Subject: Crawling brittle star robot, two a year

Hello,

We run travelling demonstrations and short courses on robots that survive damage, and we build our own equipment. For a new show we need a five-armed brittle star robot that crawls over the floor by radio. A visitor holds an arm with one hand and snaps its end off with the other, and the robot crawls on. It should manage with up to two arms gone. We need two robots a year.

The end should break at 10 N or less, but never under the robot's own drive. We must be able to replace it between shows in five minutes. Our gait software swings each arm 54° to either side of straight, lifts it 20°, and compares the angle commanded with the angle reached.

With its arms straight out the robot must fit a 620 mm circle in our travel case. At rest it may stand 80 mm high and weigh 1.2 kg. It works indoors in the dry, on hard floors and on carpet with up to 3 mm of pile, and should cover 1 m a minute on a hard floor.

It runs on 7.4 V two-cell lithium packs, charged outside the robot on our balance chargers, for 0.3 h at an average of 20 W. Changing a pack should take two minutes. Our hand controllers talk to a 2.4 GHz radio module with two rows of ten pins, 2 mm pitch, 22 mm apart.

Please aim for 1,500 euros in parts and materials per robot, with no tooling charge, and under 5 euros for each end that is broken.

Our workshop has lathes, mills, sheet-metal and welding gear, a wood shop, an electronics bench and several kinds of printer. We also buy castings, mouldings, springs, gears, circuit boards and plating from outside.

Regards,
Head of equipment

The designer's answer:

**What the arms can carry**

At 1.2 kg the robot weighs 11.8 N. If it stood on five feet 155 mm from their lifting joints, each joint would hold 11.8 / 5 x 0.155 = 0.37 N m. With two arms gone that becomes 0.61 N m. A small 7.4 V servo stalls at 0.64 N m and can hold perhaps a third of that, 0.21 N m, for long. Larger servos would break the mass and cost limits, as there are ten of them.

So the disc does not stand on its arms. It slides on five low-friction glides while the feet press down and row. Pressed with 1.5 N, a foot asks 1.5 x 0.155 = 0.23 N m. The arm's own weight gives back roughly 0.04 N m, which leaves 0.19 N m. Four feet grip with 6 N x 0.3 = 1.8 N, and the glides drag with 4.4 N x 0.2 = 0.9 N.

**An arm in three links**

Each arm lifts first and swings second. One servo type does both jobs: 35.8 x 19.6 mm in plan, with angle read-back, which the gait software needs. The stroke turns 108° in 1.1 s, about 100°/s, against a free speed of 545°/s.

The pitch axis lies 108 mm from the centre and 25 mm above the floor. The yaw axis follows 36 mm further out: 18.5 mm for the root housing's nose, 15.5 mm for the yaw housing's and 2 mm of air. The foot ends 134 mm beyond that, at 278 mm.

The yaw output points down, so the outer arm's top face lies 10 mm above the floor, and the arm droops only 1 to 2° to touch it. With the output on top, the arm would start 30 mm higher and need about 12°.

Two side plates of 2 mm aluminium join the housings. At the pitch joint a free horn runs on the boss at the back of the servo, so the link is carried on both sides. The yaw output carries the outer arm alone.

**Holding a servo that has no ears**

The case has no mounting flange, so each housing is a clamshell. The halves meet face to face at one end and stand 0.4 mm apart from there to the nose, where an M2 screw draws them onto the case. Ribs that overlap the case by 0.1 mm take up its length and height.

These shapes would suit moulding, but a mould for ten halves a year breaks the no-tooling rule, and milling such pockets costs hours. They are printed in ABS, pocket up, so that the clamping faces come out as top faces.

**The end that breaks**

A robot that loses a servo at each show is too dear. The part that breaks is therefore a flat strip between the yaw horn and the foot, and it carries no wires. Aluminium would bend and stay on. PLA snaps, and a strip of it costs little.

The strip is 20 x 2.4 mm. It is stressed most at the outer two 2.2 mm screw holes at the horn: 15.6 x 2.4² / 6 = 15 mm³. With the arm straight, the stalled pitch servo puts 0.64 / 0.166 = 3.9 N on the outermost spines, which gives 3.9 x 126 / 15 = 33 MPa. With the arm swung 54°, the servo's lever shrinks to 36 + 130 x cos 54° = 112 mm, and the same torque gives 5.7 N and 48 MPa. At 60 MPa the strip breaks, with about 7 N. These sums leave out the notch effect of the holes, which could bring the break below 5.7 N.

Bent up with the arm straight, the strip meets the yaw housing 29 mm from the yaw axis. At its full width it would need about 60 x 19.2 / 101 = 11 N to break there. So it has a waist 13 mm wide, 33 mm from the axis and just outside the housing: 13 x 2.4² / 6 = 12.5 mm³, which breaks with 60 x 12.5 / 97 = 7.7 N. The stalled pitch servo's 5.7 N puts 5.7 x 97 / 12.5 = 44 MPa on the waist, less than at the horn.

The strip is also the foot's spring. The waist softens it a little, to about 0.16 N/mm, and aiming the foot 9 to 10 mm below the floor gives the 1.5 N.

**Feet and glides**

Each ABS foot has eight M2 set screws as spines, four a side, pointing outward and 35° down, with lock nuts. They are cheap and can be replaced singly.

The glides are acetal pucks 25 mm across and 10 mm high, milled with a 3 mm round at the sole. The root bolts' heads beside them are the lowest points under the disc, 3.9 mm above the floor. The battery cover clears it by 6 mm.

**A disc full of boards**

One central controller would save wiring, but one fault would then stop every arm. Each arm gets its own 5 V module. Stacked in the centre, five plug-in modules on their boards would take five tiers of 14 mm above a deck at 28 mm, or 98 mm. So each arm board lies in a printed tray at the inner end of its arm. Only the round hub board and the top board with the radio stand in the middle.

The frame that carries all this is 2 mm 5052 aluminium, laser-cut, reamed for dowels and tapped M2. At an arm's bolts, the 5.7 N of an arm swung 54° gives 5.7 x 149 / 12.5 = 68 MPa and some twist, well below yield. A printed plate would need more height and hold threads less well.

Dowels aim the root housings and trays. Printed pieces take them in one hole and one slot, because a print does not hold the distance between two pins closely.

**The pack in the floor**

A pack on top would have to share its place with the radio, and one under the boards would mean dismantling them. It goes into a well in the frame and comes out from below. A pack of 50 x 34 x 15 mm, 1,000 mAh, fits between the trays with its plugs beside it: 7.4 Wh / 20 W = 0.37 h. A printed hood keeps it off all metal, and a foam pad on the cover lets it swell.

Each arm may draw 2.2 A and the top board 0.2 A, 11.2 A in all. That sets a 12 A main fuse and 2.5 A for each arm. A slide switch on the top board is to cut all drives through a transistor. Neither that nor the fuses are in the model yet.

**Leads past a moving joint**

No wire crosses a yaw joint. The yaw servo's lead runs back along the left side plate, hangs in a slack loop past the pitch joint, and is taped to the root housing with the pitch lead. Power and signal plugs are of different series, so they cannot be swapped.

**Assembly and mending**

Dowels go into the frame first. Root housings, yaw housings and outer arms are built aside. The roots are bolted on with their glides, then come the side plates and yaw housings, then the outer arms. The battery hood, trays, arm boards, hub board and top board follow from above, and the pack and its cover go in last, from below.

A broken strip comes off with four screws at the horn and four at the foot, all from below. With a spare foot ready on its strip, four are enough.

**Against the brief**

- Circle of 620 mm: met, 557 mm.
- Height of 80 mm: open. The model stays under 70 mm with the ribbon's loop, but lacks the radio's wire aerial. Upright, a quarter wave of 31 mm would reach 97 mm, so it must lie flat.
- Mass of 1.2 kg: met, 1.06 kg.
- Swing of 54° and lift of 20°: met, with ±90° and ±45°. Two neighbours turned 90° toward each other would cross, and no stop prevents it; each arm's controller must therefore refuse swing commands beyond 54°, which has still to be programmed.
- Angle commanded against angle reached: met, by the servos' read-back.
- Breaks at 10 N, not under its own drive: to be tested, and thin; about 7 N bent down and 7.7 N bent up, against 5.7 N at 54° of swing. Before release the strip must be broken both ways: below 10 N, yet not by the stalled pitch servo. If it fails, its thickness must change. Beyond about 65° a stalled pitch servo could break the strip, which is the other reason for the controllers' limit of 54°. The visitor must hold the yaw housing, or the pitch servo gives way first.
- New end in five minutes, pack in two: to be tested. The pack needs two screws and two plugs.
- 1 m a minute: to be tested. An estimated 70 mm per 2.7 s stride gives 1.6 m.
- Two arms gone: not yet met. Three feet grip with 4.5 x 0.3 = 1.35 N against 5.9 x 0.2 = 1.2 N of drag. With two neighbours gone and the rest straight, the feet push up 142 mm off centre; the glides, 89 mm out, would have to push at 4.5 x 142 / 5.9 = 108 mm. The disc then tips and grip is lost, so a three-footed gait and grippier feet must be worked out.
- Carpet of 3 mm: clearance under the disc met at 3.9 mm; crawling to be tested, as the feet's plastic is only 1.7 mm above the spine tips and will brush the pile. So will the strip's screws at the yaw horn, which pass only about 0.6 mm above the floor when an arm swung 54° presses down. The yaw servos may briefly need about 0.3 N m, above their rating. If the arms drag or the servos run hot, the spines must be longer.
- 7.4 V: met. 0.3 h at 20 W: to be tested; 0.37 h from a full discharge, but only 0.296 h, just short, if a fifth of the charge is left in the pack to spare it. That would take a pack of the same size with more charge.
- Radio module and balance charger: met; the module plugs into its adapter, and the pack has a balance lead.
- 1,500 euros, no tooling, 5 euros an end: not costed; the parts list must be priced before release. Printed housings, one servo type and the flat strip serve it.

Other trade-offs: the joints have no brakes and go slack without power, nothing is sealed, and there is no stop button besides the slide switch. Whether that is enough among visitors is still to be asked of the buyer.

design.py (build123d, millimetres) builds the pieces and their assembly, and ends with product, the parts list, where each made piece names the folder of its shop programs. Its other words: bodies: what moves as one, the first standing still; joins: how the copies of a body hold; joints: a tree, each at 0 in the pose drawn; holds_by: the pair that keeps a setting, or hand, or load; stops: copies that meet at the end of a range; cables: drawn only; order: each copy with the way it comes from, and how far; show: about six seconds of the product at work; in_place: wound, tied or threaded where it sits; yearly: how many are made in a year; spec: the ratings, loads, sizes and flows of such a product; drives: what moves each axis. Part 1 of 2:

FILE: design.py
"""Five-armed brittle star robot: a pentagonal disc and five like arms, each with a pitch and a yaw servo."""

import math
from collections import namedtuple

from build123d import *


# Layout. An arm's own axes are x outward, y to its left and z up.
ARMS = 5
BEARINGS = [-90 + 360 / ARMS * k for k in range(ARMS)]
PITCHES = [-1.6, -1.2, -1.6, -1.2, -1.2]  # each arm rests on its spines
YAWS = [-54, -2, 54, 8, -1]
PITCH_RANGE, YAW_RANGE = 45, 90  # to each side of level and straight
PITCH_R, LINK = 108, 36  # centre to pitch axis, pitch axis to yaw axis
LEAD_IN = 0.4
M2_CLEAR, M2_LOOSE, M25_CLEAR, M4_CLEAR = 2.2, 2.4, 2.7, 4.5

# Bought fasteners: thread, head diameter, head height, key; thread, across flats, height
CAP_M2 = (2, 3.8, 2, 1.5)  # ISO 4762
PAN_M2, PAN_M25, PAN_M4 = (2, 4, 1.6), (2.5, 5, 2.1), (4, 8, 3.1)  # ISO 7045
NUT_M2, NUT_M4 = (2, 4, 1.6), (4, 7, 3.2)  # ISO 4032
NUT_TRAP, NUT_SEAT = 4.1, 3.6  # across flats; its floor from the split
LONG_INSERT, SHORT_INSERT, PILLAR_INSERT = (2, 3, 4), (2, 3, 3), (2.5, 3.5, 3)  # heat-set: thread, hole, length
ROOT_DOWEL, TRAY_DOWEL = (3, 6), (2, 10)  # ISO 2338: diameter, length
DOWEL_PRESS, DOWEL_PLAY = 0.02, 0.2  # in the frame; in what they locate
SLOT_TRAVEL = 0.6  # a pin's slot is this much longer than wide

# Frame
FRAME_Z, FRAME_T = 10, 2
FRAME_TOP = FRAME_Z + FRAME_T
RIM_APOTHEM, BAR_W, WINDOW_R = 85.5, 3, 1
BOLT_R, BOLT_PITCH = 73, 14
RING_R = 44  # round the battery well
ROOT_DOWELS_R, ROOT_DOWEL_PROUD = (71, 92), 2.5  # up into the root housing and down into the glide

# Glide
GLIDE_R, GLIDE_D, GLIDE_ROUND = 89, 25, 3
GLIDE_FLANGE_T, GLIDE_EAR_R = 3, 5.5

# Servo and horns; z is the output axis and the case runs along +x
SERVO_L, SERVO_W, SERVO_H, SERVO_NOSE, SERVO_CORNER = 35.8, 19.6, 23.5, 9, 4
COLLAR_D, COLLAR_H = 9, 1.5
BOSS_D, BOSS_H, BOSS_BORE = 6, 3.5, 4
SPLINE_D, SPLINE_ROOT, SPLINE_TEETH, SPLINE_TOP = 5.9, 5.4, 25, 15.6  # 25T servo spline
HORN_D, HORN_T, HORN_FACE, HORN_HUB_D, HORN_HUB_H, HORN_WEB = 18, 2.5, 15, 7.7, 2.4, 0.8
HORN_SQUARE, HORN_CLEAR = 9, 8
HORN_SLIT = 1.5  # the free horn slips over the servo's flat lead
CASE_SCREW_D, CASE_SCREW_SINK, CASE_SCREW_INSET = 2.2, 0.6, 3

# Servo pocket. Crush ribs hold the case along the split; across it, the nose screw draws both halves onto its flanks
POCKET_PLAY, CLAMP_GAP = 0.2, 0.4  # a side, between the ribs; left open between the halves
RIB_R, RIB_CRUSH, RIB_START, RIB_RAMP = 0.8, 0.1, 1, 2
FACE_RIBS_X, END_RIBS_Z = (14, 25), (-8, 8)

# Root housing, about the pitch axis
ROOT_IN, ROOT_SHOULDER, ROOT_W, ROOT_H = 65, 96, 29, 26
SLEEVE_W, NOSE_R, ROOT_NOSE_X, ROOT_SCREW_X = 22.5, 13, 5.5, 14.5
NOSE_SEAT, ROOT_SINK_D, EDGE_R = 5, 5, 0.6
PEG_D, PEG_H, PEG_X, PEG_PITCH = 3, 3, -39.5, 22  # between the halves
AXIS_Z = FRAME_TOP + ROOT_H / 2

# Side plate
PLATE_CENTRES, PLATE_W, PLATE_T, NOTCH_W, NOTCH_REACH = 46, 18, 2, 3, 6
PLATE_PLAY, PLATE_WINDOW = 0.15, 7  # in its recess; where its tip shows through the flange

# Yaw housing, about the yaw axis
YAW_W = 2 * (HORN_FACE + PLATE_T)
YAW_NOSE_X, YAW_SCREW_X, YAW_SINK_D = -2.5, -12.4, 4.4
FLANGE_X0, FLANGE_X1, CAP_END, CAP_W, CAP_H, CAP_CORNER = 12, 19, 29, 24, 29, 1.5
CAP_RELIEF = 1.1  # the underside rises by this much, so that the loaded strip can bend
LUG_X, LUG_R, LUG_W, LUG_BLEND = 32.5, 3.5, 4.8, 1.5

# Strip and foot
STRIP_W, STRIP_T, FOOT_X = 20, 2.4, 119
WAIST_X, WAIST_W, WAIST_R = 33, 13, 8  # just outside the yaw housing, where the strip breaks when bent up
FOOT_L, FOOT_W, FOOT_TOP, FOOT_TOP_W, FOOT_STEP, FOOT_CHEEK = 30, 30, 3.8, 25, 0.8, 7
TONGUE_W, TONGUE_SHOULDER, FOOT_END_WALL, STRIP_PLAY = 13.2, 1, 2, 0.2
SPINES, SPINE_PITCH, SPINE_DROP, SPINE_SEAT, SPINE_L, SPINE_PROUD = 4, 7.5, 35, 4, 10, 6

# Board tray and arm board, about their common centre
BOARD_R, BOARD_T = 47.5, 1.6
TRAY_L, TRAY_W, TRAY_H = 34.6, 40, 6.4
TRAY_RIM, TRAY_FLOOR, TRAY_POST_D = 2, 3, 7
ARM_BOARD_L, ARM_BOARD_W = 34, 39
BOARD_SCREWS = [(x, y) for x in (-13.5, 13.5) for y in (-16, 16)]
BOARD_DOWEL_PITCH = 27  # through tray and board
BOARD_DOWELS = [(s * BOARD_DOWEL_PITCH / 2, 0) for s in (-1, 1)]
ARM_BOARD_Z = FRAME_TOP + TRAY_H
PIN_PITCH, PIN_W, PIN_TAIL, PIN_HOLE, HEADER_H = 2.54, 0.64, 3, 1, 2.5  # 0.1 inch headers
CONTROLLER_L, CONTROLLER_W, CONTROLLER_PINS, CONTROLLER_ROWS = 33, 18, 12, 15.24  # Pro Mini pin-out
CONTROLLER_Y, CONTROLLER_OFFSET, CONTROLLER_SOCKET_H = -1.2, -1.3, 8.5
PROGRAM_PINS_AT, CHIP_AT = (0, CONTROLLER_OFFSET - CONTROLLER_L / 2 + PIN_PITCH / 2, 0), (0, 1, 45)
CONTACT_GRIP = 0.02  # a socket's contact is this much tighter than its pin
POWER_AT, SIGNAL_AT = (-13.2, -5.5, 90), (-13.2, 5.5, 90)
SERVO_SOCKETS_AT = [(-5, 16.6, 0), (5, 16.6, 0)]
LAMPS_AT, LAMP_LEGS = [(13.5, -6.5, 90), (13.5, 6.5, 90)], 21
Series = namedtuple("Series", "pitch end width height wall floor row mated pin hole")
XH = Series(2.5, 2.45, 5.75, 7, 0.75, 2, 0.5, 9.8, PIN_W, PIN_HOLE)  # JST XH, for power and the ribbon
PH = Series(2, 1.95, 4.5, 6, 0.5, 1.7, 0.55, 8, 0.5, 0.75)  # JST PH, for signals: neither plug mates with the other's socket
SERVO_PLUG, SERVO_SOCKET, SERVO_SOCKET_FLOOR = (8, 2.6, 14), (9.6, 4.4, 8), 2  # keyed three-pin servo plug

# Battery bay: a hood that lines the frame's well, and a cover under it. With the cover off, the pack
# comes down on its leads and is unplugged, to be charged on a balance charger
BAY_APOTHEM, BAY_WALL, BAY_CORNER, BAY_PLAY, BAY_Z = 28.6, 1.4, 8, 0.2, 9  # inside; BAY_Z is the hood's rim
BATTERY_L, BATTERY_W, BATTERY_H, BATTERY_PLAY, BATTERY_LEADS_Y = 50, 34, 15, 1, 18  # the largest that fits between the trays
BATTERY_Y, CHEEK_Y = BATTERY_PLAY + BATTERY_L / 2 - BAY_APOTHEM, -19
PLUG_CHEEK_H = 5  # the cheek beside the battery plug hangs only so far from the deck
COVER_Z, COVER_FLOOR, COVER_RIM, COVER_CHAMFER = 6, 2.8, 2.8, 2
COVER_SCREW_R, COVER_BOSS_D, COVER_SINK_D, COVER_SINK = 30, 6, 4.4, 1.8
PAD_L, PAD_W, PAD_T, PAD_FITTED, PAD_Y = 36, 24, 4, 2.8, 1
BATTERY_Z = COVER_Z + COVER_FLOOR + PAD_FITTED
DECK_Z, DECK_T, INSERT_BOSS_D, DECK_BOSS_H = BATTERY_Z + BATTERY_H, 1.6, 7, 3.4
EAR_R, EAR_W, EAR_H, EAR_D, TOE_R = 41, 3.2, 6, 6, 39
BALANCE_AT, BALANCE_WAYS, HOLSTER_H, HOLSTER_WALL = (23.5, -2), 3, 4, 1.2  # where the pack's balance plug is parked

# Hub board
HUB_D, HUB_Z = 56, DECK_Z + DECK_T + DECK_BOSS_H
HUB_SOCKET_R, HUB_POWER_BEARINGS, HUB_SOCKET_STEP = 24.2, [264, 306, 18, 60, 222], 21
RIBBON_R, RIBBON_BEARING, RIBBON_WIRES = 21, 140, 6
XT_AT, XT_PITCH, XT_BODY, XT_HOLE = (-21.3, -9.2, 90), 5, (10.2, 5.2, 9), 1.8  # XT30, hanging beside the pack
XT_MOUTH, XT_PLUG_H, XT_SLEEVE_H, XT_ROOM = 5, 7, 3.2, 0.5
PILLAR_R, PILLAR_BEARINGS, PILLAR_L, PILLAR_STUD, PILLAR_THREAD, PILLAR_AF = 21.5, [180, 100, -16], 15, 5, 7.5, 5

# Top board and radio, in the top board's own axes
TOP_D, TOP_TURN, TOP_Z, SPARE_BEARING = 50, -34, HUB_Z + BOARD_T + PILLAR_L, -82
TOP_RIBBON_AT, OUTLET_AT = (-19.3, 2, 90), (-1.5, -18.5, 90)
SWITCH_AT = (-1, 19.5, 0)
SWITCH_BODY, SWITCH_LEVER, SWITCH_TRAVEL, SWITCH_PITCH, SWITCH_LEGS = (8.6, 4.4, 4.5), (2, 1.5, 3), 2, 2, 8.2
ADAPTER_AT, ADAPTER_PINS, ADAPTER_ROWS, ADAPTER_SOCKET_H = (7, 2.6), 10, 20.32, 5.7
ADAPTER_L, ADAPTER_W, ADAPTER_OFFSET = 34.5, 26, -1.7
RADIO_L, RADIO_W, RADIO_T, RADIO_CHAMFER, RADIO_X = 27.6, 24.4, 0.8, 6.3, 2.3  # XBee outline
RADIO_PINS, RADIO_PITCH, RADIO_ROWS, RADIO_PINS_X, RADIO_SOCKET_H, RADIO_HEADER_H = 10, 2, 22, -0.7, 4.3, 1
RADIO_EYELET_AT, RADIO_PADS_AT = (7.5, -7), (2, 0)

# Tape and leads, in an arm's axes
TAPE_T, WIRE_D, HOOKUP_D, BATTERY_WIRE_D = 0.2, 1.1, 1.3, 1.9  # tape, servo lead, jumpers, AWG 18 wire
LEAD_GAP = WIRE_D + 0.3
ROOT_TAPE, ROOT_LEADS_Z = (81, 91), (19, 24)
PLATE_TAPE, PLATE_LEAD_Z = (121, 135), 26
BUNDLE_X, BUNDLE_Z, BUNDLE_L, BUNDLE_STEP = 55.5, 44.5, 11, 1.2

BOTTOM = (Align.CENTER, Align.CENTER, Align.MIN)
TOP = (Align.CENTER, Align.CENTER, Align.MAX)
FLIP = Rot(180, 0, 0)
ON_ITS_SIDE = Plane((0, 0, 0), (-1, 0, 0), (0, -1, 0)).location  # a pitch servo, output to the right
HORN_HOLES = [(x * HORN_SQUARE / 2, y * HORN_SQUARE / 2) for x in (-1, 1) for y in (-1, 1)]
BOLTS_Y = (-BOLT_PITCH / 2, BOLT_PITCH / 2)
CORNERS = [b + 180 / ARMS for b in BEARINGS]  # of the bay, between the arms
EAR_CORNERS, COVER_CORNERS = CORNERS[1:4], CORNERS[1::2]


def polar(r, bearing):
    return (r * math.cos(math.radians(bearing)), r * math.sin(math.radians(bearing)))


def spot(x, y, turn=0):
    return Pos(x, y) * Rot(0, 0, turn)


def row(count, pitch, y=0):
    """Pin places of a row along x."""
    return [((k - (count - 1) / 2) * pitch, y) for k in range(count)]


def placed(at, points):
    """Points of a part that stands at (x, y, turn), in the axes of what carries it."""
    return [tuple((spot(*at) * Pos(*p)).position)[:2] for p in points]


def jst_pins(series, ways):
    return row(ways, series.pitch, series.row)


def jst_length(series, ways):
    return (ways - 1) * series.pitch + 2 * series.end


PILLARS = [polar(PILLAR_R, b) for b in PILLAR_BEARINGS]
TOP_HOLES = [polar(PILLAR_R, b - TOP_TURN) for b in (*PILLAR_BEARINGS, SPARE_BEARING)]
CONTROLLER_ROWS_AT = [(s * CONTROLLER_ROWS / 2, CONTROLLER_Y, 90) for s in (1, -1)]
ADAPTER_ROWS_AT = [(ADAPTER_AT[0], ADAPTER_AT[1] + s * ADAPTER_ROWS / 2, 0) for s in (-1, 1)]
HUB_POWER_AT = [(*polar(HUB_SOCKET_R, b), b + 90) for b in HUB_POWER_BEARINGS]
HUB_SIGNAL_AT = [(*polar(HUB_SOCKET_R, b + HUB_SOCKET_STEP), b + HUB_SOCKET_STEP + 90) for b in HUB_POWER_BEARINGS]
HUB_RIBBON_AT = (*polar(RIBBON_R, RIBBON_BEARING), RIBBON_BEARING - 90)
XT_PINS = row(2, XT_PITCH)
EAR_SCREWS = [polar(EAR_R, b) for b in EAR_CORNERS]
COVER_SCREWS = [polar(COVER_SCREW_R, b) for b in COVER_CORNERS]
FRAME_BOLT_HOLES = [p for b in BEARINGS for p in placed((0, 0, b), [(BOLT_R, y) for y in BOLTS_Y])]
FRAME_TAPPED_HOLES = [p for b in BEARINGS for p in placed((*polar(BOARD_R, b), b), BOARD_SCREWS)] + EAR_SCREWS
ROOT_DOWELS = [polar(r, b) for b in BEARINGS for r in ROOT_DOWELS_R]
TRAY_DOWELS = [p for b in BEARINGS for p in placed((*polar(BOARD_R, b), b), BOARD_DOWELS)]


# ---------------------------------------------------------------- made pieces


def bay_outline(grown=0):
    """The battery bay's inside, or an outline so much outside it."""
    with BuildSketch() as outline:
        RegularPolygon(BAY_APOTHEM + grown, ARMS, major_radius=False, rotation=CORNERS[0])
        fillet(outline.vertices(), BAY_CORNER + grown)
    return outline.sketch


def make_frame():
    inner = BOARD_R - TRAY_L / 2
    with BuildPart() as frame:
        with BuildSketch() as plan:
            RegularPolygon(RIM_APOTHEM, ARMS, major_radius=False, rotation=BEARINGS[0])
            RegularPolygon(RIM_APOTHEM - BAR_W, ARMS, major_radius=False, rotation=BEARINGS[0], mode=Mode.SUBTRACT)
            with PolarLocations(ROOT_SHOULDER, ARMS, BEARINGS[0]):
                Rectangle(ROOT_W, 2 * ROOT_W, align=(Align.MIN, Align.CENTER), mode=Mode.SUBTRACT)  # blunt corners
                Rectangle(ROOT_SHOULDER - inner, ROOT_W, align=(Align.MAX, Align.CENTER))  # seats of the root housings
            with PolarLocations(ROOT_IN, ARMS, BEARINGS[0]):
                Rectangle(ROOT_IN, TRAY_W, align=(Align.MAX, Align.CENTER))  # seats of the trays
            with PolarLocations(RIM_APOTHEM - BAR_W / 2, ARMS, BEARINGS[0] + 180 / ARMS):
                Rectangle(RIM_APOTHEM - inner, BAR_W, align=(Align.MAX, Align.CENTER))  # struts
            Circle(RING_R)
            fillet([v for w in plan.face().inner_wires() for v in w.vertices()], WINDOW_R)
            add(bay_outline(BAY_WALL + BAY_PLAY), mode=Mode.SUBTRACT)  # battery well
        extrude(amount=FRAME_T)
        with Locations(*FRAME_BOLT_HOLES):
            Hole(M4_CLEAR / 2)
        with Locations(*FRAME_TAPPED_HOLES):
            Hole(PAN_M2[0] / 2)  # M2, one diameter deep
        for places, (d, _) in ((ROOT_DOWELS, ROOT_DOWEL), (TRAY_DOWELS, TRAY_DOWEL)):
            with Locations(*places):
                Hole((d - DOWEL_PRESS) / 2)
    return frame.part


def make_glide():
    """Built sole up, as it is milled."""
    ears_x = BOLT_R - GLIDE_R
    with BuildPart() as glide:
        Cylinder(GLIDE_D / 2, FRAME_Z, align=BOTTOM)
        fillet(glide.edges().sort_by(Axis.Z)[-1], GLIDE_ROUND)
        with BuildSketch() as flange:
            Rectangle(GLIDE_EAR_R - ears_x, GLIDE_D, align=(Align.MAX, Align.CENTER))
            fillet(flange.vertices().group_by(Axis.X)[0], GLIDE_EAR_R)
        extrude(amount=GLIDE_FLANGE_T)
        with Locations(*[(ears_x, y) for y in BOLTS_Y]):
            Hole(M4_CLEAR / 2)
        with Locations(*[(r - GLIDE_R, 0) for r in ROOT_DOWELS_R]):
            Hole((ROOT_DOWEL[0] + DOWEL_PLAY) / 2)
    return glide.part


def servo_outline(play=0):
    """The servo case seen along its output."""
    with BuildSketch() as outline:
        with Locations((SERVO_L / 2 - SERVO_NOSE, 0)):
            Rectangle(SERVO_L + 2 * play, SERVO_W)
        fillet(outline.vertices().group_by(Axis.X)[0], SERVO_CORNER)
    return outline.sketch


def servo_pocket():
    """The room for a servo, in its axes: the case's width, and its length and height between crush ribs."""
    back = RIB_R - RIB_CRUSH
    ribs = [(x, s * (SERVO_H / 2 + back)) for x in FACE_RIBS_X for s in (-1, 1)]
    ribs += [(x, z) for x in (-SERVO_NOSE - back, SERVO_L - SERVO_NOSE + back) for z in END_RIBS_Z]
    with BuildPart() as pocket:
        extrude(servo_outline(POCKET_PLAY), amount=SERVO_H / 2 + POCKET_PLAY, both=True)
        with Locations(*[Plane((x, s * RIB_START, z), (1, 0, 0), (0, s, 0)) for x, z in ribs for s in (-1, 1)]):
            Cone(RIB_R / 2, RIB_R, RIB_RAMP, align=BOTTOM, mode=Mode.SUBTRACT)
            with Locations((0, 0, RIB_RAMP)):
                Cylinder(RIB_R, SERVO_W / 2, align=BOTTOM, mode=Mode.SUBTRACT)
    return pocket.part


def pin_seats(d, pitch, depth):
    """The room for two pins in a row along x, under z = 0: a hole places the piece and a slot aims it."""
    (hole, slot), width = row(2, pitch), d + DOWEL_PLAY
    with BuildPart() as seats:
        for size, deep, taper in ((width, depth, 0), (width + 2 * LEAD_IN, LEAD_IN, 45)):  # the seats, then their lead-ins
            with BuildSketch(Plane((0, 0, 0), (1, 0, 0), (0, 0, -1))):
                with Locations(hole):
                    Circle(size / 2)
                with Locations(slot):
                    SlotCenterToCenter(SLOT_TRAVEL, size)
            extrude(amount=deep, taper=taper)
    return seats.part


def root_half(side):
    """The root housing above (1) or below (-1) its split."""
    inner, shoulder, heel = ROOT_IN - PITCH_R, ROOT_SHOULDER - PITCH_R, SERVO_NOSE - SERVO_L - POCKET_PLAY
    near, far = ROOT_DOWELS_R
    pocket, peg_seats, dowel_seats = servo_pocket(), pin_seats(PEG_D, PEG_PITCH, PEG_H + 1), pin_seats(ROOT_DOWEL[0], far - near, ROOT_DOWEL_PROUD + 1)
    with BuildPart() as half:
        with Locations((inner, 0)):
            Box(shoulder - inner, ROOT_W, ROOT_H, align=(Align.MIN, Align.CENTER, Align.CENTER))
        fillet(half.edges().filter_by(Axis.Z), EDGE_R)
        with BuildSketch(Plane.XZ):
            with Locations((ROOT_NOSE_X, 0)):
                Circle(NOSE_R)
                Rectangle(ROOT_NOSE_X - shoulder, ROOT_H, align=(Align.MAX, Align.CENTER))
        extrude(amount=SLEEVE_W / 2, both=True)
        add(ON_ITS_SIDE * pocket, mode=Mode.SUBTRACT)
        split(bisect_by=Plane.XY, keep=Keep.TOP if side > 0 else Keep.BOTTOM)
        with Locations((heel - LEAD_IN, 0)):  # the halves meet at the bolts, and stand open from there to the nose screw
            Box(2 * SERVO_L, ROOT_W, CLAMP_GAP, align=(Align.MIN, Align.CENTER, Align.CENTER), mode=Mode.SUBTRACT)
        with BuildSketch(Plane.XY.offset(side * CLAMP_GAP / 2)):  # lead-in for the servo
            with Locations((heel - LEAD_IN, 0)):
                Rectangle(SERVO_L - SERVO_NOSE + shoulder, SERVO_H + 2 * (POCKET_PLAY + LEAD_IN), align=(Align.MIN, Align.CENTER))
        extrude(amount=LEAD_IN, dir=(0, 0, side), taper=45, mode=Mode.SUBTRACT)
        if side > 0:
            with Locations(*[(PEG_X, y) for y, _ in row(2, PEG_PITCH)]):
                Cylinder(PEG_D / 2, PEG_H, align=TOP)
            chamfer(half.edges().group_by(Axis.Z)[0], LEAD_IN)
        else:
            add(spot(PEG_X, 0, 90) * peg_seats, mode=Mode.SUBTRACT)
            add(FLIP * Pos((near + far) / 2 - PITCH_R, 0, ROOT_H / 2) * dowel_seats, mode=Mode.SUBTRACT)
        with Locations(*[(BOLT_R - PITCH_R, y) for y in BOLTS_Y]):
            Hole(M4_CLEAR / 2)
        with Locations((ROOT_SCREW_X, 0)):
            Hole(M2_CLEAR / 2)
        with BuildSketch(Plane.XY.offset(NOSE_SEAT if side > 0 else -NUT_SEAT)):
            with Locations((ROOT_SCREW_X, 0)):
                if side > 0:
                    Circle(ROOT_SINK_D / 2)
                else:
                    RegularPolygon(NUT_TRAP / 2, 6, major_radius=False, rotation=30)
        extrude(amount=side * NOSE_R, mode=Mode.SUBTRACT)
    return half.part


def make_upper_root_housing():
    return root_half(1)


def make_lower_root_housing():
    return root_half(-1)


def yaw_half(side):
    """The yaw housing left (1) or right (-1) of its split."""
    plate_end, heel = PLATE_CENTRES - LINK, SERVO_L - SERVO_NOSE + POCKET_PLAY
    flare = YAW_W / 2 - NOSE_R
    pocket = servo_pocket()
    with BuildPart() as half:
        with BuildSketch() as cap:
            with Locations((FLANGE_X0, 0)):
                Rectangle(FLANGE_X1 - FLANGE_X0, YAW_W, align=(Align.MIN, Align.CENTER))
                Rectangle(CAP_END - FLANGE_X0, CAP_W, align=(Align.MIN, Align.CENTER))
            fillet([v for v in cap.vertices() if v.X > FLANGE_X0 + 1 and abs(v.Y) < CAP_W / 2 + 1], CAP_CORNER)
        extrude(amount=CAP_H / 2, both=True)
        fillet(half.edges().group_by(Axis.Z)[-1].filter_by(lambda e: e.center().X > FLANGE_X0 + 1), EDGE_R)
        with BuildSketch(Plane.XZ):
            Polygon((FLANGE_X0, -CAP_H / 2), (CAP_END, -CAP_H / 2), (CAP_END, CAP_RELIEF - CAP_H / 2), align=None)
        extrude(amount=YAW_W / 2, both=True, mode=Mode.SUBTRACT)
        with BuildSketch():  # sleeve round the servo's nose
            with BuildLine():
                CenterArc((YAW_NOSE_X, 0), NOSE_R, 90, 180)
                Polyline((YAW_NOSE_X, -NOSE_R), (YAW_NOSE_X + flare, -YAW_W / 2), (FLANGE_X0, -YAW_W / 2), (FLANGE_X0, YAW_W / 2), (YAW_NOSE_X + flare, YAW_W / 2), (YAW_NOSE_X, NOSE_R))
            make_face()
        extrude(amount=SLEEVE_W / 2, both=True)
        with BuildSketch(Plane.XZ):  # lug
            with Locations((LUG_X, 0)):
                Circle(LUG_R)
                Rectangle(LUG_X - CAP_END, 2 * LUG_R, align=(Align.MAX, Align.CENTER))
        extrude(amount=LUG_W / 2, both=True)
        fillet([e for e in half.edges().filter_by(Axis.Y) if abs(e.center().X - CAP_END) < 0.01 and abs(e.center().Z) < LUG_R + 1], LUG_BLEND)
        add(pocket, mode=Mode.SUBTRACT)
        parting = Plane((0, 0, 0), (1, 0, 0), (0, side, 0))
        split(bisect_by=parting, keep=Keep.TOP)
        with Locations((heel + LEAD_IN, 0)):  # the halves meet at the lug, and stand open from there to the nose screw
            Box(2 * SERVO_L, CLAMP_GAP, CAP_H, align=(Align.MAX, Align.CENTER, Align.CENTER), mode=Mode.SUBTRACT)
        with BuildSketch(parting.offset(CLAMP_GAP / 2)):  # lead-in for the servo
            with Locations((heel + LEAD_IN, 0)):
                Rectangle(SERVO_L - SERVO_NOSE, SERVO_H + 2 * (POCKET_PLAY + LEAD_IN), align=(Align.MAX, Align.CENTER))
        extrude(amount=LEAD_IN, taper=45, mode=Mode.SUBTRACT)
        with BuildSketch(parting.offset(HORN_FACE)):  # recess for the side plate, round its locating boss
            with Locations((plate_end - PLATE_CENTRES / 2, 0)):
                SlotCenterToCenter(PLATE_CENTRES, PLATE_W + 2 * PLATE_PLAY)
            with Locations((plate_end, 0)):
                Rectangle(PLATE_W, PLATE_WINDOW, align=(Align.MIN, Align.CENTER))
                Circle(HORN_HUB_D / 2, mode=Mode.SUBTRACT)
        extrude(amount=PLATE_T, mode=Mode.SUBTRACT)
        chamfer([e for e in half.edges().filter_by(GeomType.CIRCLE) if abs(e.radius - HORN_HUB_D / 2) < 0.01 and abs(e.arc_center.Y) > HORN_FACE + 1], LEAD_IN)
        with Locations(parting.offset(HORN_FACE)):
            with Locations(*[(plate_end + x, y) for x, y in HORN_HOLES]):
                Hole(LONG_INSERT[1] / 2)
        with Locations(parting):
            with Locations((YAW_SCREW_X, 0), (LUG_X, 0)):
                Hole(M2_CLEAR / 2)
        with BuildSketch(parting.offset(NOSE_SEAT if side < 0 else NUT_SEAT)):
            with Locations((YAW_SCREW_X, 0)):
                if side < 0:
                    Circle(YAW_SINK_D / 2)
                else:
                    RegularPolygon(NUT_TRAP / 2, 6, major_radius=False, rotation=30)
        extrude(amount=NOSE_R, mode=Mode.SUBTRACT)
    return half.part


def make_left_yaw_housing():
    return yaw_half(1)


def make_right_yaw_housing():
    return yaw_half(-1)


def make_side_plate():
    with BuildPart() as plate:
        with BuildSketch():
            with Locations((PLATE_CENTRES / 2, 0)):
                SlotCenterToCenter(PLATE_CENTRES, PLATE_W)
            with Locations((NOTCH_REACH / 2, 0)):
                SlotOverall(NOTCH_REACH, NOTCH_W, mode=Mode.SUBTRACT)  # lets the servo's plug through
            with Locations((0, 0), (PLATE_CENTRES, 0)):
                Circle(HORN_CLEAR / 2, mode=Mode.SUBTRACT)
                with Locations(*HORN_HOLES):
                    Circle(M2_CLEAR / 2, mode=Mode.SUBTRACT)
        extrude(amount=PLATE_T)
    return plate.part


def make_strip():
    """The outer arm, which is meant to break; its top face lies on z = 0."""
    shoulder = FOOT_X - FOOT_L / 2 + TONGUE_SHOULDER
    with BuildPart() as strip:
        with BuildSketch():
            Circle(STRIP_W / 2)
            Rectangle(shoulder, STRIP_W, align=(Align.MIN, Align.CENTER))
            Rectangle(FOOT_X + FOOT_L / 2 - FOOT_END_WALL - STRIP_PLAY, TONGUE_W, align=(Align.MIN, Align.CENTER))
            with Locations(*[(WAIST_X, s * (WAIST_W / 2 + WAIST_R)) for s in (-1, 1)]):
                Circle(WAIST_R, mode=Mode.SUBTRACT)
        extrude(amount=-STRIP_T)
        Hole(HORN_CLEAR / 2)
        chamfer([e for e in strip.edges().group_by(Axis.Z)[-1].filter_by(GeomType.CIRCLE) if e.is_closed], LEAD_IN)
        with Locations(*HORN_HOLES):
            Hole(M2_CLEAR / 2)
        with Locations(*placed((FOOT_X, 0), HORN_HOLES)):
            Hole(M2_LOOSE / 2)  # ISO 273 medium, as strip and foot are both printed
    return strip.part


def foot_section():
    """Half the foot's outline (y, z), and the seat of a spine on its cheek."""
    sin, cos = math.sin(math.radians(SPINE_DROP)), math.cos(math.radians(SPINE_DROP))
    edge = (FOOT_W / 2, FOOT_TOP - FOOT_STEP - (FOOT_W - FOOT_TOP_W) / 2 * sin / cos)
    keel = (edge[0] - FOOT_CHEEK * sin, edge[1] - FOOT_CHEEK * cos)
    inner = (keel[0] - (-STRIP_T - keel[1]) * cos / sin, -STRIP_T)
    points = [(FOOT_TOP_W / 2, FOOT_TOP), (FOOT_TOP_W / 2, FOOT_TOP - FOOT_STEP), edge, keel, inner]
    return points, (edge[0] - SPINE_SEAT * sin, edge[1] - SPINE_SEAT * cos)


def spine_seats():
    """Planes on the foot's cheeks whose z points along the spines."""
    y, z = foot_section()[1]
    out, down = polar(1, SPINE_DROP)
    return [Plane((x, s * y, z), (1, 0, 0), (0, s * out, -down)) for s in (-1, 1) for x, _ in row(SPINES, SPINE_PITCH)]


def make_foot():
    """The strip's top face lies on z = 0."""
    side = foot_section()[0]
    with BuildPart() as foot:
        with BuildSketch(Plane.YZ):
            Polygon(*[(-y, z) for y, z in side], *side[::-1], align=None)
        extrude(amount=FOOT_L / 2, both=True)
        with BuildSketch():  # seat of the strip's tongue
            with Locations((-FOOT_L / 2, 0)):
                Rectangle(TONGUE_SHOULDER + STRIP_PLAY, STRIP_W + 2 * STRIP_PLAY, align=(Align.MIN, Align.CENTER))
                Rectangle(FOOT_L - FOOT_END_WALL, TONGUE_W + 2 * STRIP_PLAY, align=(Align.MIN, Align.CENTER))
        extrude(amount=-FOOT_CHEEK, mode=Mode.SUBTRACT)
        with Locations(*HORN_HOLES):
            Hole(M2_CLEAR / 2)
            Cylinder(SHORT_INSERT[1] / 2, SHORT_INSERT[2], align=BOTTOM, mode=Mode.SUBTRACT)
        with Locations(*spine_seats()):
            Cylinder(LONG_INSERT[1] / 2, LONG_INSERT[2] + 1, align=TOP, mode=Mode.SUBTRACT)
    return foot.part


def make_board_tray():
    dowel_seats = pin_seats(TRAY_DOWEL[0], BOARD_DOWEL_PITCH, TRAY_H)
    with BuildPart() as tray:
        with BuildSketch():
            RectangleRounded(TRAY_L, TRAY_W, WINDOW_R)
        extrude(amount=TRAY_H)
        with BuildSketch(Plane.XY.offset(TRAY_FLOOR)):  # room for the board's pins
            Rectangle(TRAY_L - 2 * TRAY_RIM, TRAY_W - 2 * TRAY_RIM)
            with Locations(*BOARD_SCREWS):
                Circle(TRAY_POST_D / 2, mode=Mode.SUBTRACT)
        extrude(amount=TRAY_H, mode=Mode.SUBTRACT)
        with Locations(*BOARD_SCREWS):
            Hole(M2_LOOSE / 2)
        add(FLIP * dowel_seats, mode=Mode.SUBTRACT)
    return tray.part


def make_battery_bridge():
    """The hood over the battery. It lines the frame's well, stands on five toes and carries the hub board."""
    inside, outside, top = bay_outline(), bay_outline(BAY_WALL), DECK_Z + DECK_T
    plug = (jst_length(XH, BALANCE_WAYS) - 2 * XH.wall - CONTACT_GRIP, XH.width - 2 * XH.wall - CONTACT_GRIP)
    with BuildPart() as bridge:
        extrude(Plane.XY.offset(BAY_Z) * outside, amount=top - BAY_Z)
        with BuildSketch(Plane.XY.offset(BAY_Z)):
            add(inside)
            for s, align in ((-1, Align.MAX), (1, Align.MIN)):  # cheeks beside the pack's closed end
                with Locations((s * (BATTERY_W / 2 + BATTERY_PLAY), CHEEK_Y)):
                    Rectangle(BAY_APOTHEM, BAY_APOTHEM, align=(align, Align.MAX), mode=Mode.SUBTRACT)
        extrude(amount=DECK_Z - BAY_Z, mode=Mode.SUBTRACT)
        with BuildSketch(Plane.XY.offset(BAY_Z)):  # room for a finger at the battery plug's end
            add(inside)
            Rectangle(2 * BAY_APOTHEM, 2 * BAY_APOTHEM, align=(Align.MAX, Align.MAX), mode=Mode.INTERSECT)
        extrude(amount=DECK_Z - PLUG_CHEEK_H - BAY_Z, mode=Mode.SUBTRACT)
        chamfer(bridge.edges().group_by(Axis.Z)[0], LEAD_IN)
        with BuildSketch(Plane.XY.offset(FRAME_TOP)):  # toes between the trays; three have an ear for a screw
            with PolarLocations(TOE_R, ARMS, CORNERS[0]):
                Rectangle(TOE_R, EAR_W, align=(Align.MAX, Align.CENTER))
            with Locations(*EAR_SCREWS):
                Circle(EAR_D / 2)
                Circle(M2_LOOSE / 2, mode=Mode.SUBTRACT)
            add(bay_outline(BAY_WALL / 2), mode=Mode.SUBTRACT)
        extrude(amount=EAR_H)
        with BuildSketch(Plane.XY.offset(FRAME_Z)):  # bosses for the cover, in two corners
            with Locations(*[spot(*p, b) for p, b in zip(COVER_SCREWS, COVER_CORNERS)]):
                Circle(INSERT_BOSS_D / 2)
                Rectangle(INSERT_BOSS_D, INSERT_BOSS_D, align=(Align.MIN, Align.CENTER))
            add(bay_outline(BAY_WALL / 2), mode=Mode.INTERSECT)
        extrude(amount=LONG_INSERT[2] + 2)
        with Locations(*[(x, y, FRAME_Z) for x, y in COVER_SCREWS]):
            Cylinder(LONG_INSERT[1] / 2, LONG_INSERT[2] + 1, align=BOTTOM, mode=Mode.SUBTRACT)
        with Locations((*BALANCE_AT, DECK_Z)):  # holster of the balance plug
            Box(plug[0] + 2 * HOLSTER_WALL, plug[1] + 2 * HOLSTER_WALL, HOLSTER_H, align=TOP)
            Box(*plug, HOLSTER_H, align=TOP, mode=Mode.SUBTRACT)
            with Locations(*row(2, (BALANCE_WAYS - 1) * XH.pitch, -XH.width / 2)):
                Box(1.2, 3 * HOLSTER_WALL, HOLSTER_H, align=TOP, mode=Mode.SUBTRACT)  # keyways
        with Locations(*[(x, y, top) for x, y in PILLARS]):
            Cylinder(INSERT_BOSS_D / 2, DECK_BOSS_H, align=BOTTOM)
        with Locations(*[(x, y, HUB_Z) for x, y in PILLARS]):
            Cylinder(PILLAR_INSERT[1] / 2, PILLAR_INSERT[2] + 1, align=TOP, mode=Mode.SUBTRACT)  # blind: no metal faces the pack
        with Locations(Pos(0, 0, DECK_Z) * spot(*XT_AT)):  # the battery socket hangs through
            Box(XT_BODY[0] + 2 * XT_ROOM, XT_BODY[1] + 2 * XT_ROOM, DECK_T, align=BOTTOM, mode=Mode.SUBTRACT)
    return bridge.part


def make_battery_cover():
    """Fits over the hood's rim and bears all round on the frame; its underside lies on z = 0."""
    outside, recess = bay_outline(BAY_WALL + BAY_PLAY + COVER_RIM), bay_outline(BAY_WALL + BAY_PLAY)
    high = FRAME_Z - COVER_Z
    with BuildPart() as cover:
        extrude(outside, amount=high)
        chamfer(cover.edges().group_by(Axis.Z)[0], COVER_CHAMFER)  # rides over the carpet
        extrude(Plane.XY.offset(COVER_FLOOR) * recess, amount=high, mode=Mode.SUBTRACT)
        with Locations(*COVER_SCREWS):
            Cylinder(COVER_BOSS_D / 2, high, align=BOTTOM)
        with Locations(*[Pos(*p) * FLIP for p in COVER_SCREWS]):
            CounterBoreHole(M2_LOOSE / 2, COVER_SINK_D / 2, COVER_SINK)
    return cover.part


def make_battery_pad():
    """Squeezed between cover and battery: it cushions the pack and lets it swell."""
    with BuildPart() as pad:
        with BuildSketch():
            RectangleRounded(PAD_W, PAD_L, 2 * WINDOW_R)
        extrude(amount=PAD_T)
    return pad.part


def make_arm_board():
    pins = [p for at in CONTROLLER_ROWS_AT for p in placed(at, row(CONTROLLER_PINS, PIN_PITCH))]
    pins += placed(POWER_AT, jst_pins(XH, 2))
    pins += [p for at in SERVO_SOCKETS_AT for p in placed(at, row(3, PIN_PITCH))]
    pins += [p for at in LAMPS_AT for p in placed(at, row(2, PIN_PITCH))]
    with BuildPart() as board:
        Box(ARM_BOARD_L, ARM_BOARD_W, BOARD_T, align=BOTTOM)
        with Locations(*BOARD_SCREWS):
            Hole(M2_LOOSE / 2)
        with Locations(*BOARD_DOWELS):
            Hole((TRAY_DOWEL[0] + DOWEL_PLAY) / 2)
        with Locations(*pins):
            Hole(PIN_HOLE / 2)
        with Locations(*placed(SIGNAL_AT, jst_pins(PH, 2))):
            Hole(PH.hole / 2)
    return board.part


def make_hub_board():
    pins = [p for at in HUB_POWER_AT for p in placed(at, jst_pins(XH, 2))] + placed(HUB_RIBBON_AT, jst_pins(XH, RIBBON_WIRES))
    with BuildPart() as board:
        Cylinder(HUB_D / 2, BOARD_T, align=BOTTOM)
        with Locations(*PILLARS):
            Hole(M25_CLEAR / 2)
        with Locations(*pins):
            Hole(PIN_HOLE / 2)
        with Locations(*[p for at in HUB_SIGNAL_AT for p in placed(at, jst_pins(PH, 2))]):
            Hole(PH.hole / 2)
        with Locations(*placed(XT_AT, XT_PINS)):
            Hole(XT_HOLE / 2)
    return board.part


def make_top_board():
    pins = [p for at in ADAPTER_ROWS_AT for p in placed(at, row(ADAPTER_PINS, PIN_PITCH))]
    pins += placed(TOP_RIBBON_AT, jst_pins(XH, RIBBON_WIRES)) + placed(OUTLET_AT, jst_pins(XH, 2)) + placed(SWITCH_AT, row(3, SWITCH_PITCH))
    with BuildPart() as board:
        Cylinder(TOP_D / 2, BOARD_T, align=BOTTOM)
        with Locations(*TOP_HOLES):
            Hole(M25_CLEAR / 2)
        with Locations(*pins):
            Hole(PIN_HOLE / 2)
        with Locations(*placed(SWITCH_AT, row(2, SWITCH_LEGS))):
            Hole(1.5 / 2)
    return board.part


# ---------------------------------------------------------------- bought pieces


def cap_screw(size, length):
    d, head_d, head_h, key = size
    with BuildPart() as screw:
        Cylinder(head_d / 2, head_h, align=BOTTOM)
        Cylinder(d / 2, length, align=TOP)
        ends = screw.edges().filter_by(GeomType.CIRCLE).sort_by(Axis.Z)
        chamfer([ends[0], ends[-1]], d / 10)
        with BuildSketch(Plane.XY.offset(head_h)):
            RegularPolygon(key / 2, 6, major_radius=False)
        extrude(amount=-0.55 * head_h, mode=Mode.SUBTRACT)
    return screw.part


def pan_screw(size, length):
    d, head_d, head_h = size
    with BuildPart() as screw:
        Cylinder(head_d / 2, head_h, align=BOTTOM)
        fillet(screw.edges().sort_by(Axis.Z)[-1], head_h / 2)
        Cylinder(d / 2, length, align=TOP)
        chamfer(screw.edges().sort_by(Axis.Z)[0], d / 10)
        with BuildSketch(Plane.XY.offset(head_h)):
            Rectangle(d, d / 4)
            Rectangle(d / 4, d)
        extrude(amount=-0.6 * head_h, mode=Mode.SUBTRACT)
    return screw.part


def nut(size):
    d, flats, height = size
    with BuildPart() as part:
        Cylinder(0.6 * flats, height, align=BOTTOM)
        chamfer(part.edges().filter_by(GeomType.CIRCLE), 0.09 * flats)
        with BuildSketch():
            RegularPolygon(flats / 2, 6, major_radius=False)
        extrude(amount=height, mode=Mode.INTERSECT)
        Hole(d / 2)
    return part.part


def insert(size):
    d, outer, length = size
    with BuildPart() as part:
        Cylinder(outer / 2, length, align=TOP)
        Hole(d / 2)
    return part.part


def dowel(size):
    d, length = size
    with BuildPart() as pin:
        Cylinder(d / 2, length, align=BOTTOM)
        chamfer(pin.edges().filter_by(GeomType.CIRCLE), d / 10)
    return pin.part


def make_spine():
    """ISO 4026 set screw, socket outward."""
    with BuildPart() as spine:
        Cylinder(CAP_M2[0] / 2, SPINE_L, align=TOP)
        chamfer(spine.edges().filter_by(GeomType.CIRCLE), 0.2)
        with BuildSketch():
            RegularPolygon(0.45, 6, major_radius=False)
        extrude(amount=-1.5, mode=Mode.SUBTRACT)
    return spine.part


def spline_section(play=0):
    with BuildSketch() as section:
        Polygon(*[polar((SPLINE_ROOT if k % 2 else SPLINE_D) / 2 + play, 180 / SPLINE_TEETH * k) for k in range(2 * SPLINE_TEETH)], align=None)
    return section.sketch


def make_servo_case():
    back = -SERVO_H / 2
    with BuildPart() as case:
        extrude(servo_outline(), amount=SERVO_H / 2, both=True)
        with Locations((0, 0, SERVO_H / 2)):
            Cylinder(COLLAR_D / 2, COLLAR_H, align=BOTTOM)
        with Locations((0, 0, SERVO_H / 2 + COLLAR_H)):
            Cylinder(SPLINE_D / 2 + 0.05, 8, align=TOP, mode=Mode.SUBTRACT)  # output bearing
        with Locations((0, 0, back)):
            Cylinder(BOSS_D / 2, BOSS_H, align=TOP)  # journal of the free horn
        chamfer(case.edges().sort_by(Axis.Z)[0], LEAD_IN)
        with Locations((0, 0, back - BOSS_H)):
            Cylinder(BOSS_BORE / 2, BOSS_H + 2, align=BOTTOM, mode=Mode.SUBTRACT)  # the lead comes out here
        with Locations((SERVO_L / 2 - SERVO_NOSE, 0, back)):  # sunk case screws with their cross recesses
            with GridLocations(SERVO_L - 2 * CASE_SCREW_INSET, SERVO_W - 2 * CASE_SCREW_INSET, 2, 2):
                Cylinder(CASE_SCREW_D / 2, CASE_SCREW_SINK, align=BOTTOM, mode=Mode.SUBTRACT)
                Box(1.4, 0.4, 2 * CASE_SCREW_SINK, align=BOTTOM, mode=Mode.SUBTRACT)
                Box(0.4, 1.4, 2 * CASE_SCREW_SINK, align=BOTTOM, mode=Mode.SUBTRACT)
    return case.part


def make_servo_output():
    collar_top = SERVO_H / 2 + COLLAR_H
    with BuildPart() as output:
        with Locations((0, 0, collar_top)):
            Cylinder(SPLINE_D / 2, 8, align=TOP)
        extrude(Plane.XY.offset(collar_top) * spline_section(), amount=SPLINE_TOP - collar_top)
        with Locations((0, 0, SPLINE_TOP)):
            Cylinder(PAN_M2[0] / 2, 7, align=TOP, mode=Mode.SUBTRACT)  # M2
    return output.part


def horn_blank():
    """Flange and hub of a horn, in the servo's axes."""
    with BuildPart() as horn:
        with Locations((0, 0, HORN_FACE)):
            Cylinder(HORN_D / 2, HORN_T, align=TOP)
            Cylinder(HORN_HUB_D / 2, HORN_HUB_H, align=BOTTOM)
        chamfer(horn.edges().sort_by(Axis.Z)[-1], LEAD_IN)
        with Locations(*HORN_HOLES):
            Cylinder(CAP_M2[0] / 2, HORN_FACE, align=BOTTOM, mode=Mode.SUBTRACT)  # M2
    return horn.part


def make_servo_horn():
    with BuildPart() as horn:
        add(horn_blank())
        Cylinder(COLLAR_D / 2 + 0.2, SERVO_H / 2 + COLLAR_H + 0.15, align=BOTTOM, mode=Mode.SUBTRACT)
        extrude(spline_section(0.01), amount=SPLINE_TOP, mode=Mode.SUBTRACT)
        with Locations((0, 0, HORN_FACE + HORN_HUB_H)):
            CounterBoreHole(M2_CLEAR / 2, 2.5, HORN_FACE + HORN_HUB_H - SPLINE_TOP - HORN_WEB)
    return horn.part


def make_free_horn():
    with BuildPart() as horn:
        add(horn_blank())
        Cylinder(BOSS_D / 2 + 0.05, HORN_FACE + HORN_HUB_H, align=BOTTOM, mode=Mode.SUBTRACT)
        Box(HORN_D, HORN_SLIT, HORN_FACE + HORN_HUB_H, align=(Align.MIN, Align.CENTER, Align.MIN), mode=Mode.SUBTRACT)
    return horn.part


def add_pins(places, low, high, width=PIN_W):
    with Locations(*[(x, y, low) for x, y in places]):
        Box(width, width, high - low, align=BOTTOM)


def cut_pin_holes(places, low, high, width=PIN_W):
    with Locations(*[(x, y, low) for x, y in places]):
        Box(width - CONTACT_GRIP, width - CONTACT_GRIP, high - low, align=BOTTOM, mode=Mode.SUBTRACT)


def pin_socket(count, height, pitch=PIN_PITCH, pin=PIN_W, tail=PIN_TAIL):
    with BuildPart() as socket:
        Box(count * pitch, pitch, height, align=BOTTOM)
        cut_pin_holes(row(count, pitch), 1, height, pin)
        add_pins(row(count, pitch), -tail, 0, pin)
    return socket.part


def pin_header(count, height, reach, pitch=PIN_PITCH, pin=PIN_W, tail=BOARD_T + 0.8):
    """Under a module, whose underside lies on z = 0."""
    with BuildPart() as header:
        Box(count * pitch, pitch, height, align=TOP)
        add_pins(row(count, pitch), -height - reach, tail, pin)
    return header.part


def make_controller():
    """About the middle of its pin rows."""
    pins = [(s * CONTROLLER_ROWS / 2, y) for s in (-1, 1) for y, _ in row(CONTROLLER_PINS, PIN_PITCH)]
    with BuildPart() as module:
        with Locations((0, CONTROLLER_OFFSET)):
            Box(CONTROLLER_W, CONTROLLER_L, BOARD_T, align=BOTTOM)
        with Locations(*pins, *placed(PROGRAM_PINS_AT, row(6, PIN_PITCH))):
            Hole(PIN_HOLE / 2)
        with Locations((0, 0, BOARD_T)):
            with Locations((0, 12.5)):
                Box(4.5, 3.5, 1.2, align=BOTTOM)  # reset button
                Cylinder(1, 1.9, align=BOTTOM)
            with Locations((-3.6, -11), (3.6, -11), (0, -11)):
                Box(1.6, 3.2, 1.3, align=BOTTOM)  # regulator between its capacitors
            with Locations((0, -7)):
                Box(3.2, 1.3, 0.9, align=BOTTOM)  # resonator
            with Locations(*[(x, y) for x in (-4.5, 4.5) for y in (-7, 7.5, 10, 12.5)]):
                Box(1.6, 0.8, 0.6, align=BOTTOM)  # resistors, capacitors and lamps
    return module.part


def make_controller_chip():
    with BuildPart() as chip:
        Box(7, 7, 1.1, align=BOTTOM)
        chamfer(chip.edges().filter_by(Axis.Z), 0.4)
    return chip.part


def make_radio_adapter():
    """About the middle of its pin rows."""
    pins = [p for s in (-1, 1) for p in row(ADAPTER_PINS, PIN_PITCH, s * ADAPTER_ROWS / 2)]
    with BuildPart() as adapter:
        with Locations((ADAPTER_OFFSET, 0)):
            Box(ADAPTER_L, ADAPTER_W, BOARD_T, align=BOTTOM)
        with Locations(*pins):
            Hole(PIN_HOLE / 2)
        with Locations((0, 0, BOARD_T)):
            Box(6.5, 3.5, 1.6, align=BOTTOM)  # 3.3 V regulator
            with Locations((13, -9), (13, -6.5), (13, 9)):
                Box(2, 1.2, 0.8, align=BOTTOM)
    return adapter.part


def make_radio_socket():
    """Surface-mounted on the adapter."""
    with BuildPart() as socket:
        Box(RADIO_PINS * RADIO_PITCH, RADIO_PITCH, RADIO_SOCKET_H, align=BOTTOM)
        cut_pin_holes(row(RADIO_PINS, RADIO_PITCH), 1, RADIO_SOCKET_H, 0.5)
    return socket.part


def make_radio():
    pins = [(RADIO_PINS_X + x, s * RADIO_ROWS / 2) for s in (-1, 1) for x, _ in row(RADIO_PINS, RADIO_PITCH)]
    with BuildPart() as radio:
        with BuildSketch() as outline:
            with Locations((RADIO_X, 0)):
                Rectangle(RADIO_L, RADIO_W)
            chamfer(outline.vertices().group_by(Axis.X)[-1], RADIO_CHAMFER)
        extrude(amount=RADIO_T)
        with Locations(*pins):
            Hole(0.4)
        with Locations((RADIO_PINS_X, 0)):
            Box(18, 16, 2, align=TOP)  # shield
        with Locations((0, 0, RADIO_T)):
            with Locations(RADIO_EYELET_AT):  # eyelet for a wire aerial
                Cylinder(1.7, 0.1, align=BOTTOM)
                Cylinder(0.5, 2 * RADIO_T, mode=Mode.SUBTRACT)
            with Locations(RADIO_PADS_AT):
                with GridLocations(1.4, 4.4, 5, 2):
                    Box(0.8, 3, 0.1, align=BOTTOM)  # programming pads
            with Locations((11.5, 3.5), (11.5, -1.5)):
                Box(2, 2.5, 0.8, align=BOTTOM)  # aerial matching parts
            with Locations((13.5, 5.5), (13.5, -6.5)):
                Box(1, 0.5, 0.5, align=BOTTOM)
    return radio.part


def jst_socket(series, ways):
    length, wall = jst_length(series, ways), series.wall
    with BuildPart() as socket:
        Box(length, series.width, series.height, align=BOTTOM)
        with Locations((0, 0, series.floor)):
            Box(length - 2 * wall, series.width - 2 * wall, series.height, align=BOTTOM, mode=Mode.SUBTRACT)
            with Locations(*row(2, (ways - 1) * series.pitch, series.width / 2)):
                Box(1, 3 * wall, series.height, align=BOTTOM, mode=Mode.SUBTRACT)  # keyways
        add_pins(jst_pins(series, ways), -PIN_TAIL, series.height - 1, series.pin)
    return socket.part

def jst_plug(series, ways):
    length, wall = jst_length(series, ways), series.wall
    with BuildPart() as plug:
        with Locations((0, 0, series.floor)):
            Box(length - 2 * wall, series.width - 2 * wall, series.mated - series.floor, align=BOTTOM)
            with Locations(*row(2, (ways - 1) * series.pitch, series.width / 2 - wall)):
                Box(0.8, 2 * wall, series.height - series.floor, align=BOTTOM)  # keys
        with Locations((0, 0, series.mated)):
            Box(length, series.width - 2 * wall, 0.8, align=TOP)  # grip
        cut_pin_holes(jst_pins(series, ways), series.floor, series.height - 0.5, series.pin)
        cut_pin_holes(jst_pins(series, ways), series.height, series.mated, series.pitch - 0.5)
    return plug.part


def make_servo_socket():
    with BuildPart() as socket:
        Box(*SERVO_SOCKET, align=BOTTOM)
        with Locations((0, 0, SERVO_SOCKET_FLOOR)):
            Box(*SERVO_PLUG, align=BOTTOM, mode=Mode.SUBTRACT)
            with Locations((PIN_PITCH, SERVO_SOCKET[1] / 2)):
                Box(1, SERVO_SOCKET[1], SERVO_SOCKET[2], align=BOTTOM, mode=Mode.SUBTRACT)  # keyway
        add_pins(row(3, PIN_PITCH), -PIN_TAIL, SERVO_SOCKET[2] - 1)
    return socket.part


def make_servo_plug():
    top = SERVO_SOCKET_FLOOR + SERVO_PLUG[2]
    with BuildPart() as plug:
        with Locations((0, 0, SERVO_SOCKET_FLOOR)):
            Box(*SERVO_PLUG, align=BOTTOM)
            with Locations((PIN_PITCH, SERVO_PLUG[1] / 2)):
                Box(0.8, 1.8, SERVO_PLUG[2] - 3, align=BOTTOM)  # key
        cut_pin_holes(row(3, PIN_PITCH), SERVO_SOCKET_FLOOR, SERVO_SOCKET[2])
        with Locations((0, 0, top)):
            Box(SERVO_PLUG[0] - 1, 1.8, 3, align=TOP, mode=Mode.SUBTRACT)  # the wires go in here
    return plug.part


def make_lamp():
    with BuildPart() as lamp:
        with Locations((0, 0, LAMP_LEGS)):
            Cylinder(1.5, 5.2, align=BOTTOM)
            fillet(lamp.edges().sort_by(Axis.Z)[-1], 1.4)
            Cylinder(1.9, 1, align=BOTTOM)
        add_pins(row(2, PIN_PITCH), -PIN_TAIL, LAMP_LEGS, 0.6)
    return lamp.part


def make_battery_socket():
    mouth = xt_section()
    with BuildPart() as socket:
        Box(*XT_BODY, align=BOTTOM)
        extrude(mouth, amount=-XT_MOUTH, mode=Mode.SUBTRACT)
        add_pins(XT_PINS, -PIN_TAIL, 0, 1.2)
    return socket.part


def xt_section(grip=0):
    """The keyed mouth of the battery socket; minus is at the bevelled end."""
    with BuildSketch(Plane.XY.offset(XT_BODY[2])) as section:
        Rectangle(XT_BODY[0] - 1.4 + grip, XT_BODY[1] - 1.4 + grip)
        chamfer(section.vertices().group_by(Axis.X)[0], 1)
    return section.sketch


def make_battery_plug():
    """Its leads are soldered across the cups and leave their sleeve sideways."""
    nose, rear = xt_section(CONTACT_GRIP), XT_BODY[2] + XT_PLUG_H
    with BuildPart() as plug:
        with Locations((0, 0, XT_BODY[2])):
            Box(*XT_BODY[:2], XT_PLUG_H + XT_SLEEVE_H, align=BOTTOM)
        extrude(nose, amount=-XT_MOUTH)
        with Locations((XT_BODY[0] / 2, 0, rear + XT_SLEEVE_H / 2)):
            Box(6, 2 * BATTERY_WIRE_D + 0.4, BATTERY_WIRE_D + 0.3, mode=Mode.SUBTRACT)
    return plug.part


def make_battery():
    """The protection board lies under the wrap at the +y end, where the leads come out to both sides."""
    with BuildPart() as pack:
        Box(BATTERY_W, BATTERY_L, BATTERY_H, align=BOTTOM)
        fillet(pack.edges(), 1.5)
        with Locations(*[(s * BATTERY_W / 2, BATTERY_LEADS_Y - BATTERY_Y, BATTERY_H / 2) for s in (-1, 1)]):
            Box(4, BATTERY_WIRE_D + 0.3, 2 * BATTERY_WIRE_D + 0.4, mode=Mode.SUBTRACT)
    return pack.part


def make_pillar():
    with BuildPart() as pillar:
        with BuildSketch():
            RegularPolygon(PILLAR_AF / 2, 6, major_radius=False)
        extrude(amount=PILLAR_L)
        Cylinder(PAN_M25[0] / 2, PILLAR_STUD, align=TOP)
        with Locations((0, 0, PILLAR_L)):
            Hole(PAN_M25[0] / 2, PILLAR_THREAD + 1)
    return pillar.part


def make_switch_body():
    with BuildPart() as body:
        Box(*SWITCH_BODY, align=BOTTOM)
        with Locations((0, 0, SWITCH_BODY[2] - 1)):
            Box(SWITCH_LEVER[0] + SWITCH_TRAVEL, SWITCH_LEVER[1] + 0.2, 1, align=BOTTOM, mode=Mode.SUBTRACT)
        add_pins(row(3, SWITCH_PITCH), -PIN_TAIL, 0, 0.5)
        add_pins(row(2, SWITCH_LEGS), -PIN_TAIL, 0, 0.4)
    return body.part


def make_switch_lever():
    with BuildPart() as lever:
        with Locations((-SWITCH_TRAVEL / 2, 0, SWITCH_BODY[2] - 1)):
            Box(*SWITCH_LEVER, align=BOTTOM)
    return lever.part


def make_root_tape():
    """Over the root housing, holding both leads to its left side."""

    def outline(t):
        y, low, high = ROOT_W / 2 + t, ROOT_LEADS_Z[0] - 2, ROOT_LEADS_Z[1] + 2
        top = FRAME_TOP + ROOT_H + t
        return [(-y, FRAME_TOP), (y, FRAME_TOP), (y, low - 3), (y + LEAD_GAP, low), (y + LEAD_GAP, high), (y, high + 4), (y, top), (-y, top)]

    with BuildPart() as tape:
        with BuildSketch(Plane.YZ):
            Polygon(*outline(TAPE_T), align=None)
            Polygon(*outline(0), align=None, mode=Mode.SUBTRACT)
        extrude(amount=ROOT_TAPE[1] - ROOT_TAPE[0])
    return tape.part


def make_plate_tape():
    """Round the left side plate and the yaw lead."""

    def outline(t):
        y, z, lead = PLATE_T + t, PLATE_W / 2 + t, PLATE_LEAD_Z - AXIS_Z
        return [(-t, -z), (y, -z), (y + LEAD_GAP, lead - 2), (y + LEAD_GAP, lead + 2), (y, z), (-t, z)]

    with BuildPart() as tape:
        with BuildSketch(Plane.YZ):
            Polygon(*outline(TAPE_T), align=None)
            Polygon(*outline(0), align=None, mode=Mode.SUBTRACT)
        extrude(amount=PLATE_TAPE[1] - PLATE_TAPE[0])
    return tape.part


def make_bundle_tape():
    """Round the spare length of both leads."""
    wide, high = 3 * BUNDLE_STEP + WIRE_D, 3 * WIRE_D
    with BuildPart() as tape:
        with BuildSketch(Plane.XZ):
            RectangleRounded(wide + 4 * TAPE_T, high + 4 * TAPE_T, WIRE_D / 2 + 2 * TAPE_T)
            RectangleRounded(wide, high, WIRE_D / 2, mode=Mode.SUBTRACT)
        extrude(amount=BUNDLE_L / 2, both=True)
    return tape.part


# ---------------------------------------------------------------- places

arms = [Rot(0, 0, b) for b in BEARINGS]
roots = [a * Pos(PITCH_R, 0, AXIS_Z) for a in arms]
links = [r * Rot(0, -p, 0) for r, p in zip(roots, PITCHES)]
yaws = [link * Pos(LINK, 0, 0) for link in links]
swings = [y * Rot(0, 0, angle) for y, angle in zip(yaws, YAWS)]
strips = [s * Pos(0, 0, -HORN_FACE) for s in swings]
feet = [s * Pos(FOOT_X, 0, 0) for s in strips]
FACING = {s: Plane((0, 0, 0), (1, 0, 0), (0, s, 0)).location for s in (-1, 1)}  # z to the right or to the left
cases = [r * ON_ITS_SIDE for r in roots] + [y * FLIP for y in yaws]
outputs = [link * ON_ITS_SIDE for link in links] + [s * FLIP for s in swings]
plates = [link * FACING[s] * Pos(0, 0, HORN_FACE) for link in links for s in (-1, 1)]
spines = [f * seat.location for f in feet for seat in spine_seats()]
trays = [a * Pos(BOARD_R, 0, FRAME_TOP) for a in arms]
arm_tops = [t * Pos(0, 0, TRAY_H + BOARD_T) for t in trays]
controllers = [t * Pos(0, CONTROLLER_Y, CONTROLLER_SOCKET_H + HEADER_H) for t in arm_tops]
hub_top = Pos(0, 0, HUB_Z + BOARD_T)
top_top = Pos(0, 0, TOP_Z + BOARD_T) * Rot(0, 0, TOP_TURN)
adapter = top_top * Pos(*ADAPTER_AT, ADAPTER_SOCKET_H + HEADER_H)
radio = adapter * Pos(0, 0, BOARD_T + RADIO_SOCKET_H + RADIO_HEADER_H)
power_ends = [t * spot(*POWER_AT) for t in arm_tops] + [hub_top * spot(*at) for at in HUB_POWER_AT]
signal_ends = [t * spot(*SIGNAL_AT) for t in arm_tops] + [hub_top * spot(*at) for at in HUB_SIGNAL_AT]
ribbon_ends = [hub_top * spot(*HUB_RIBBON_AT), top_top * spot(*TOP_RIBBON_AT)]
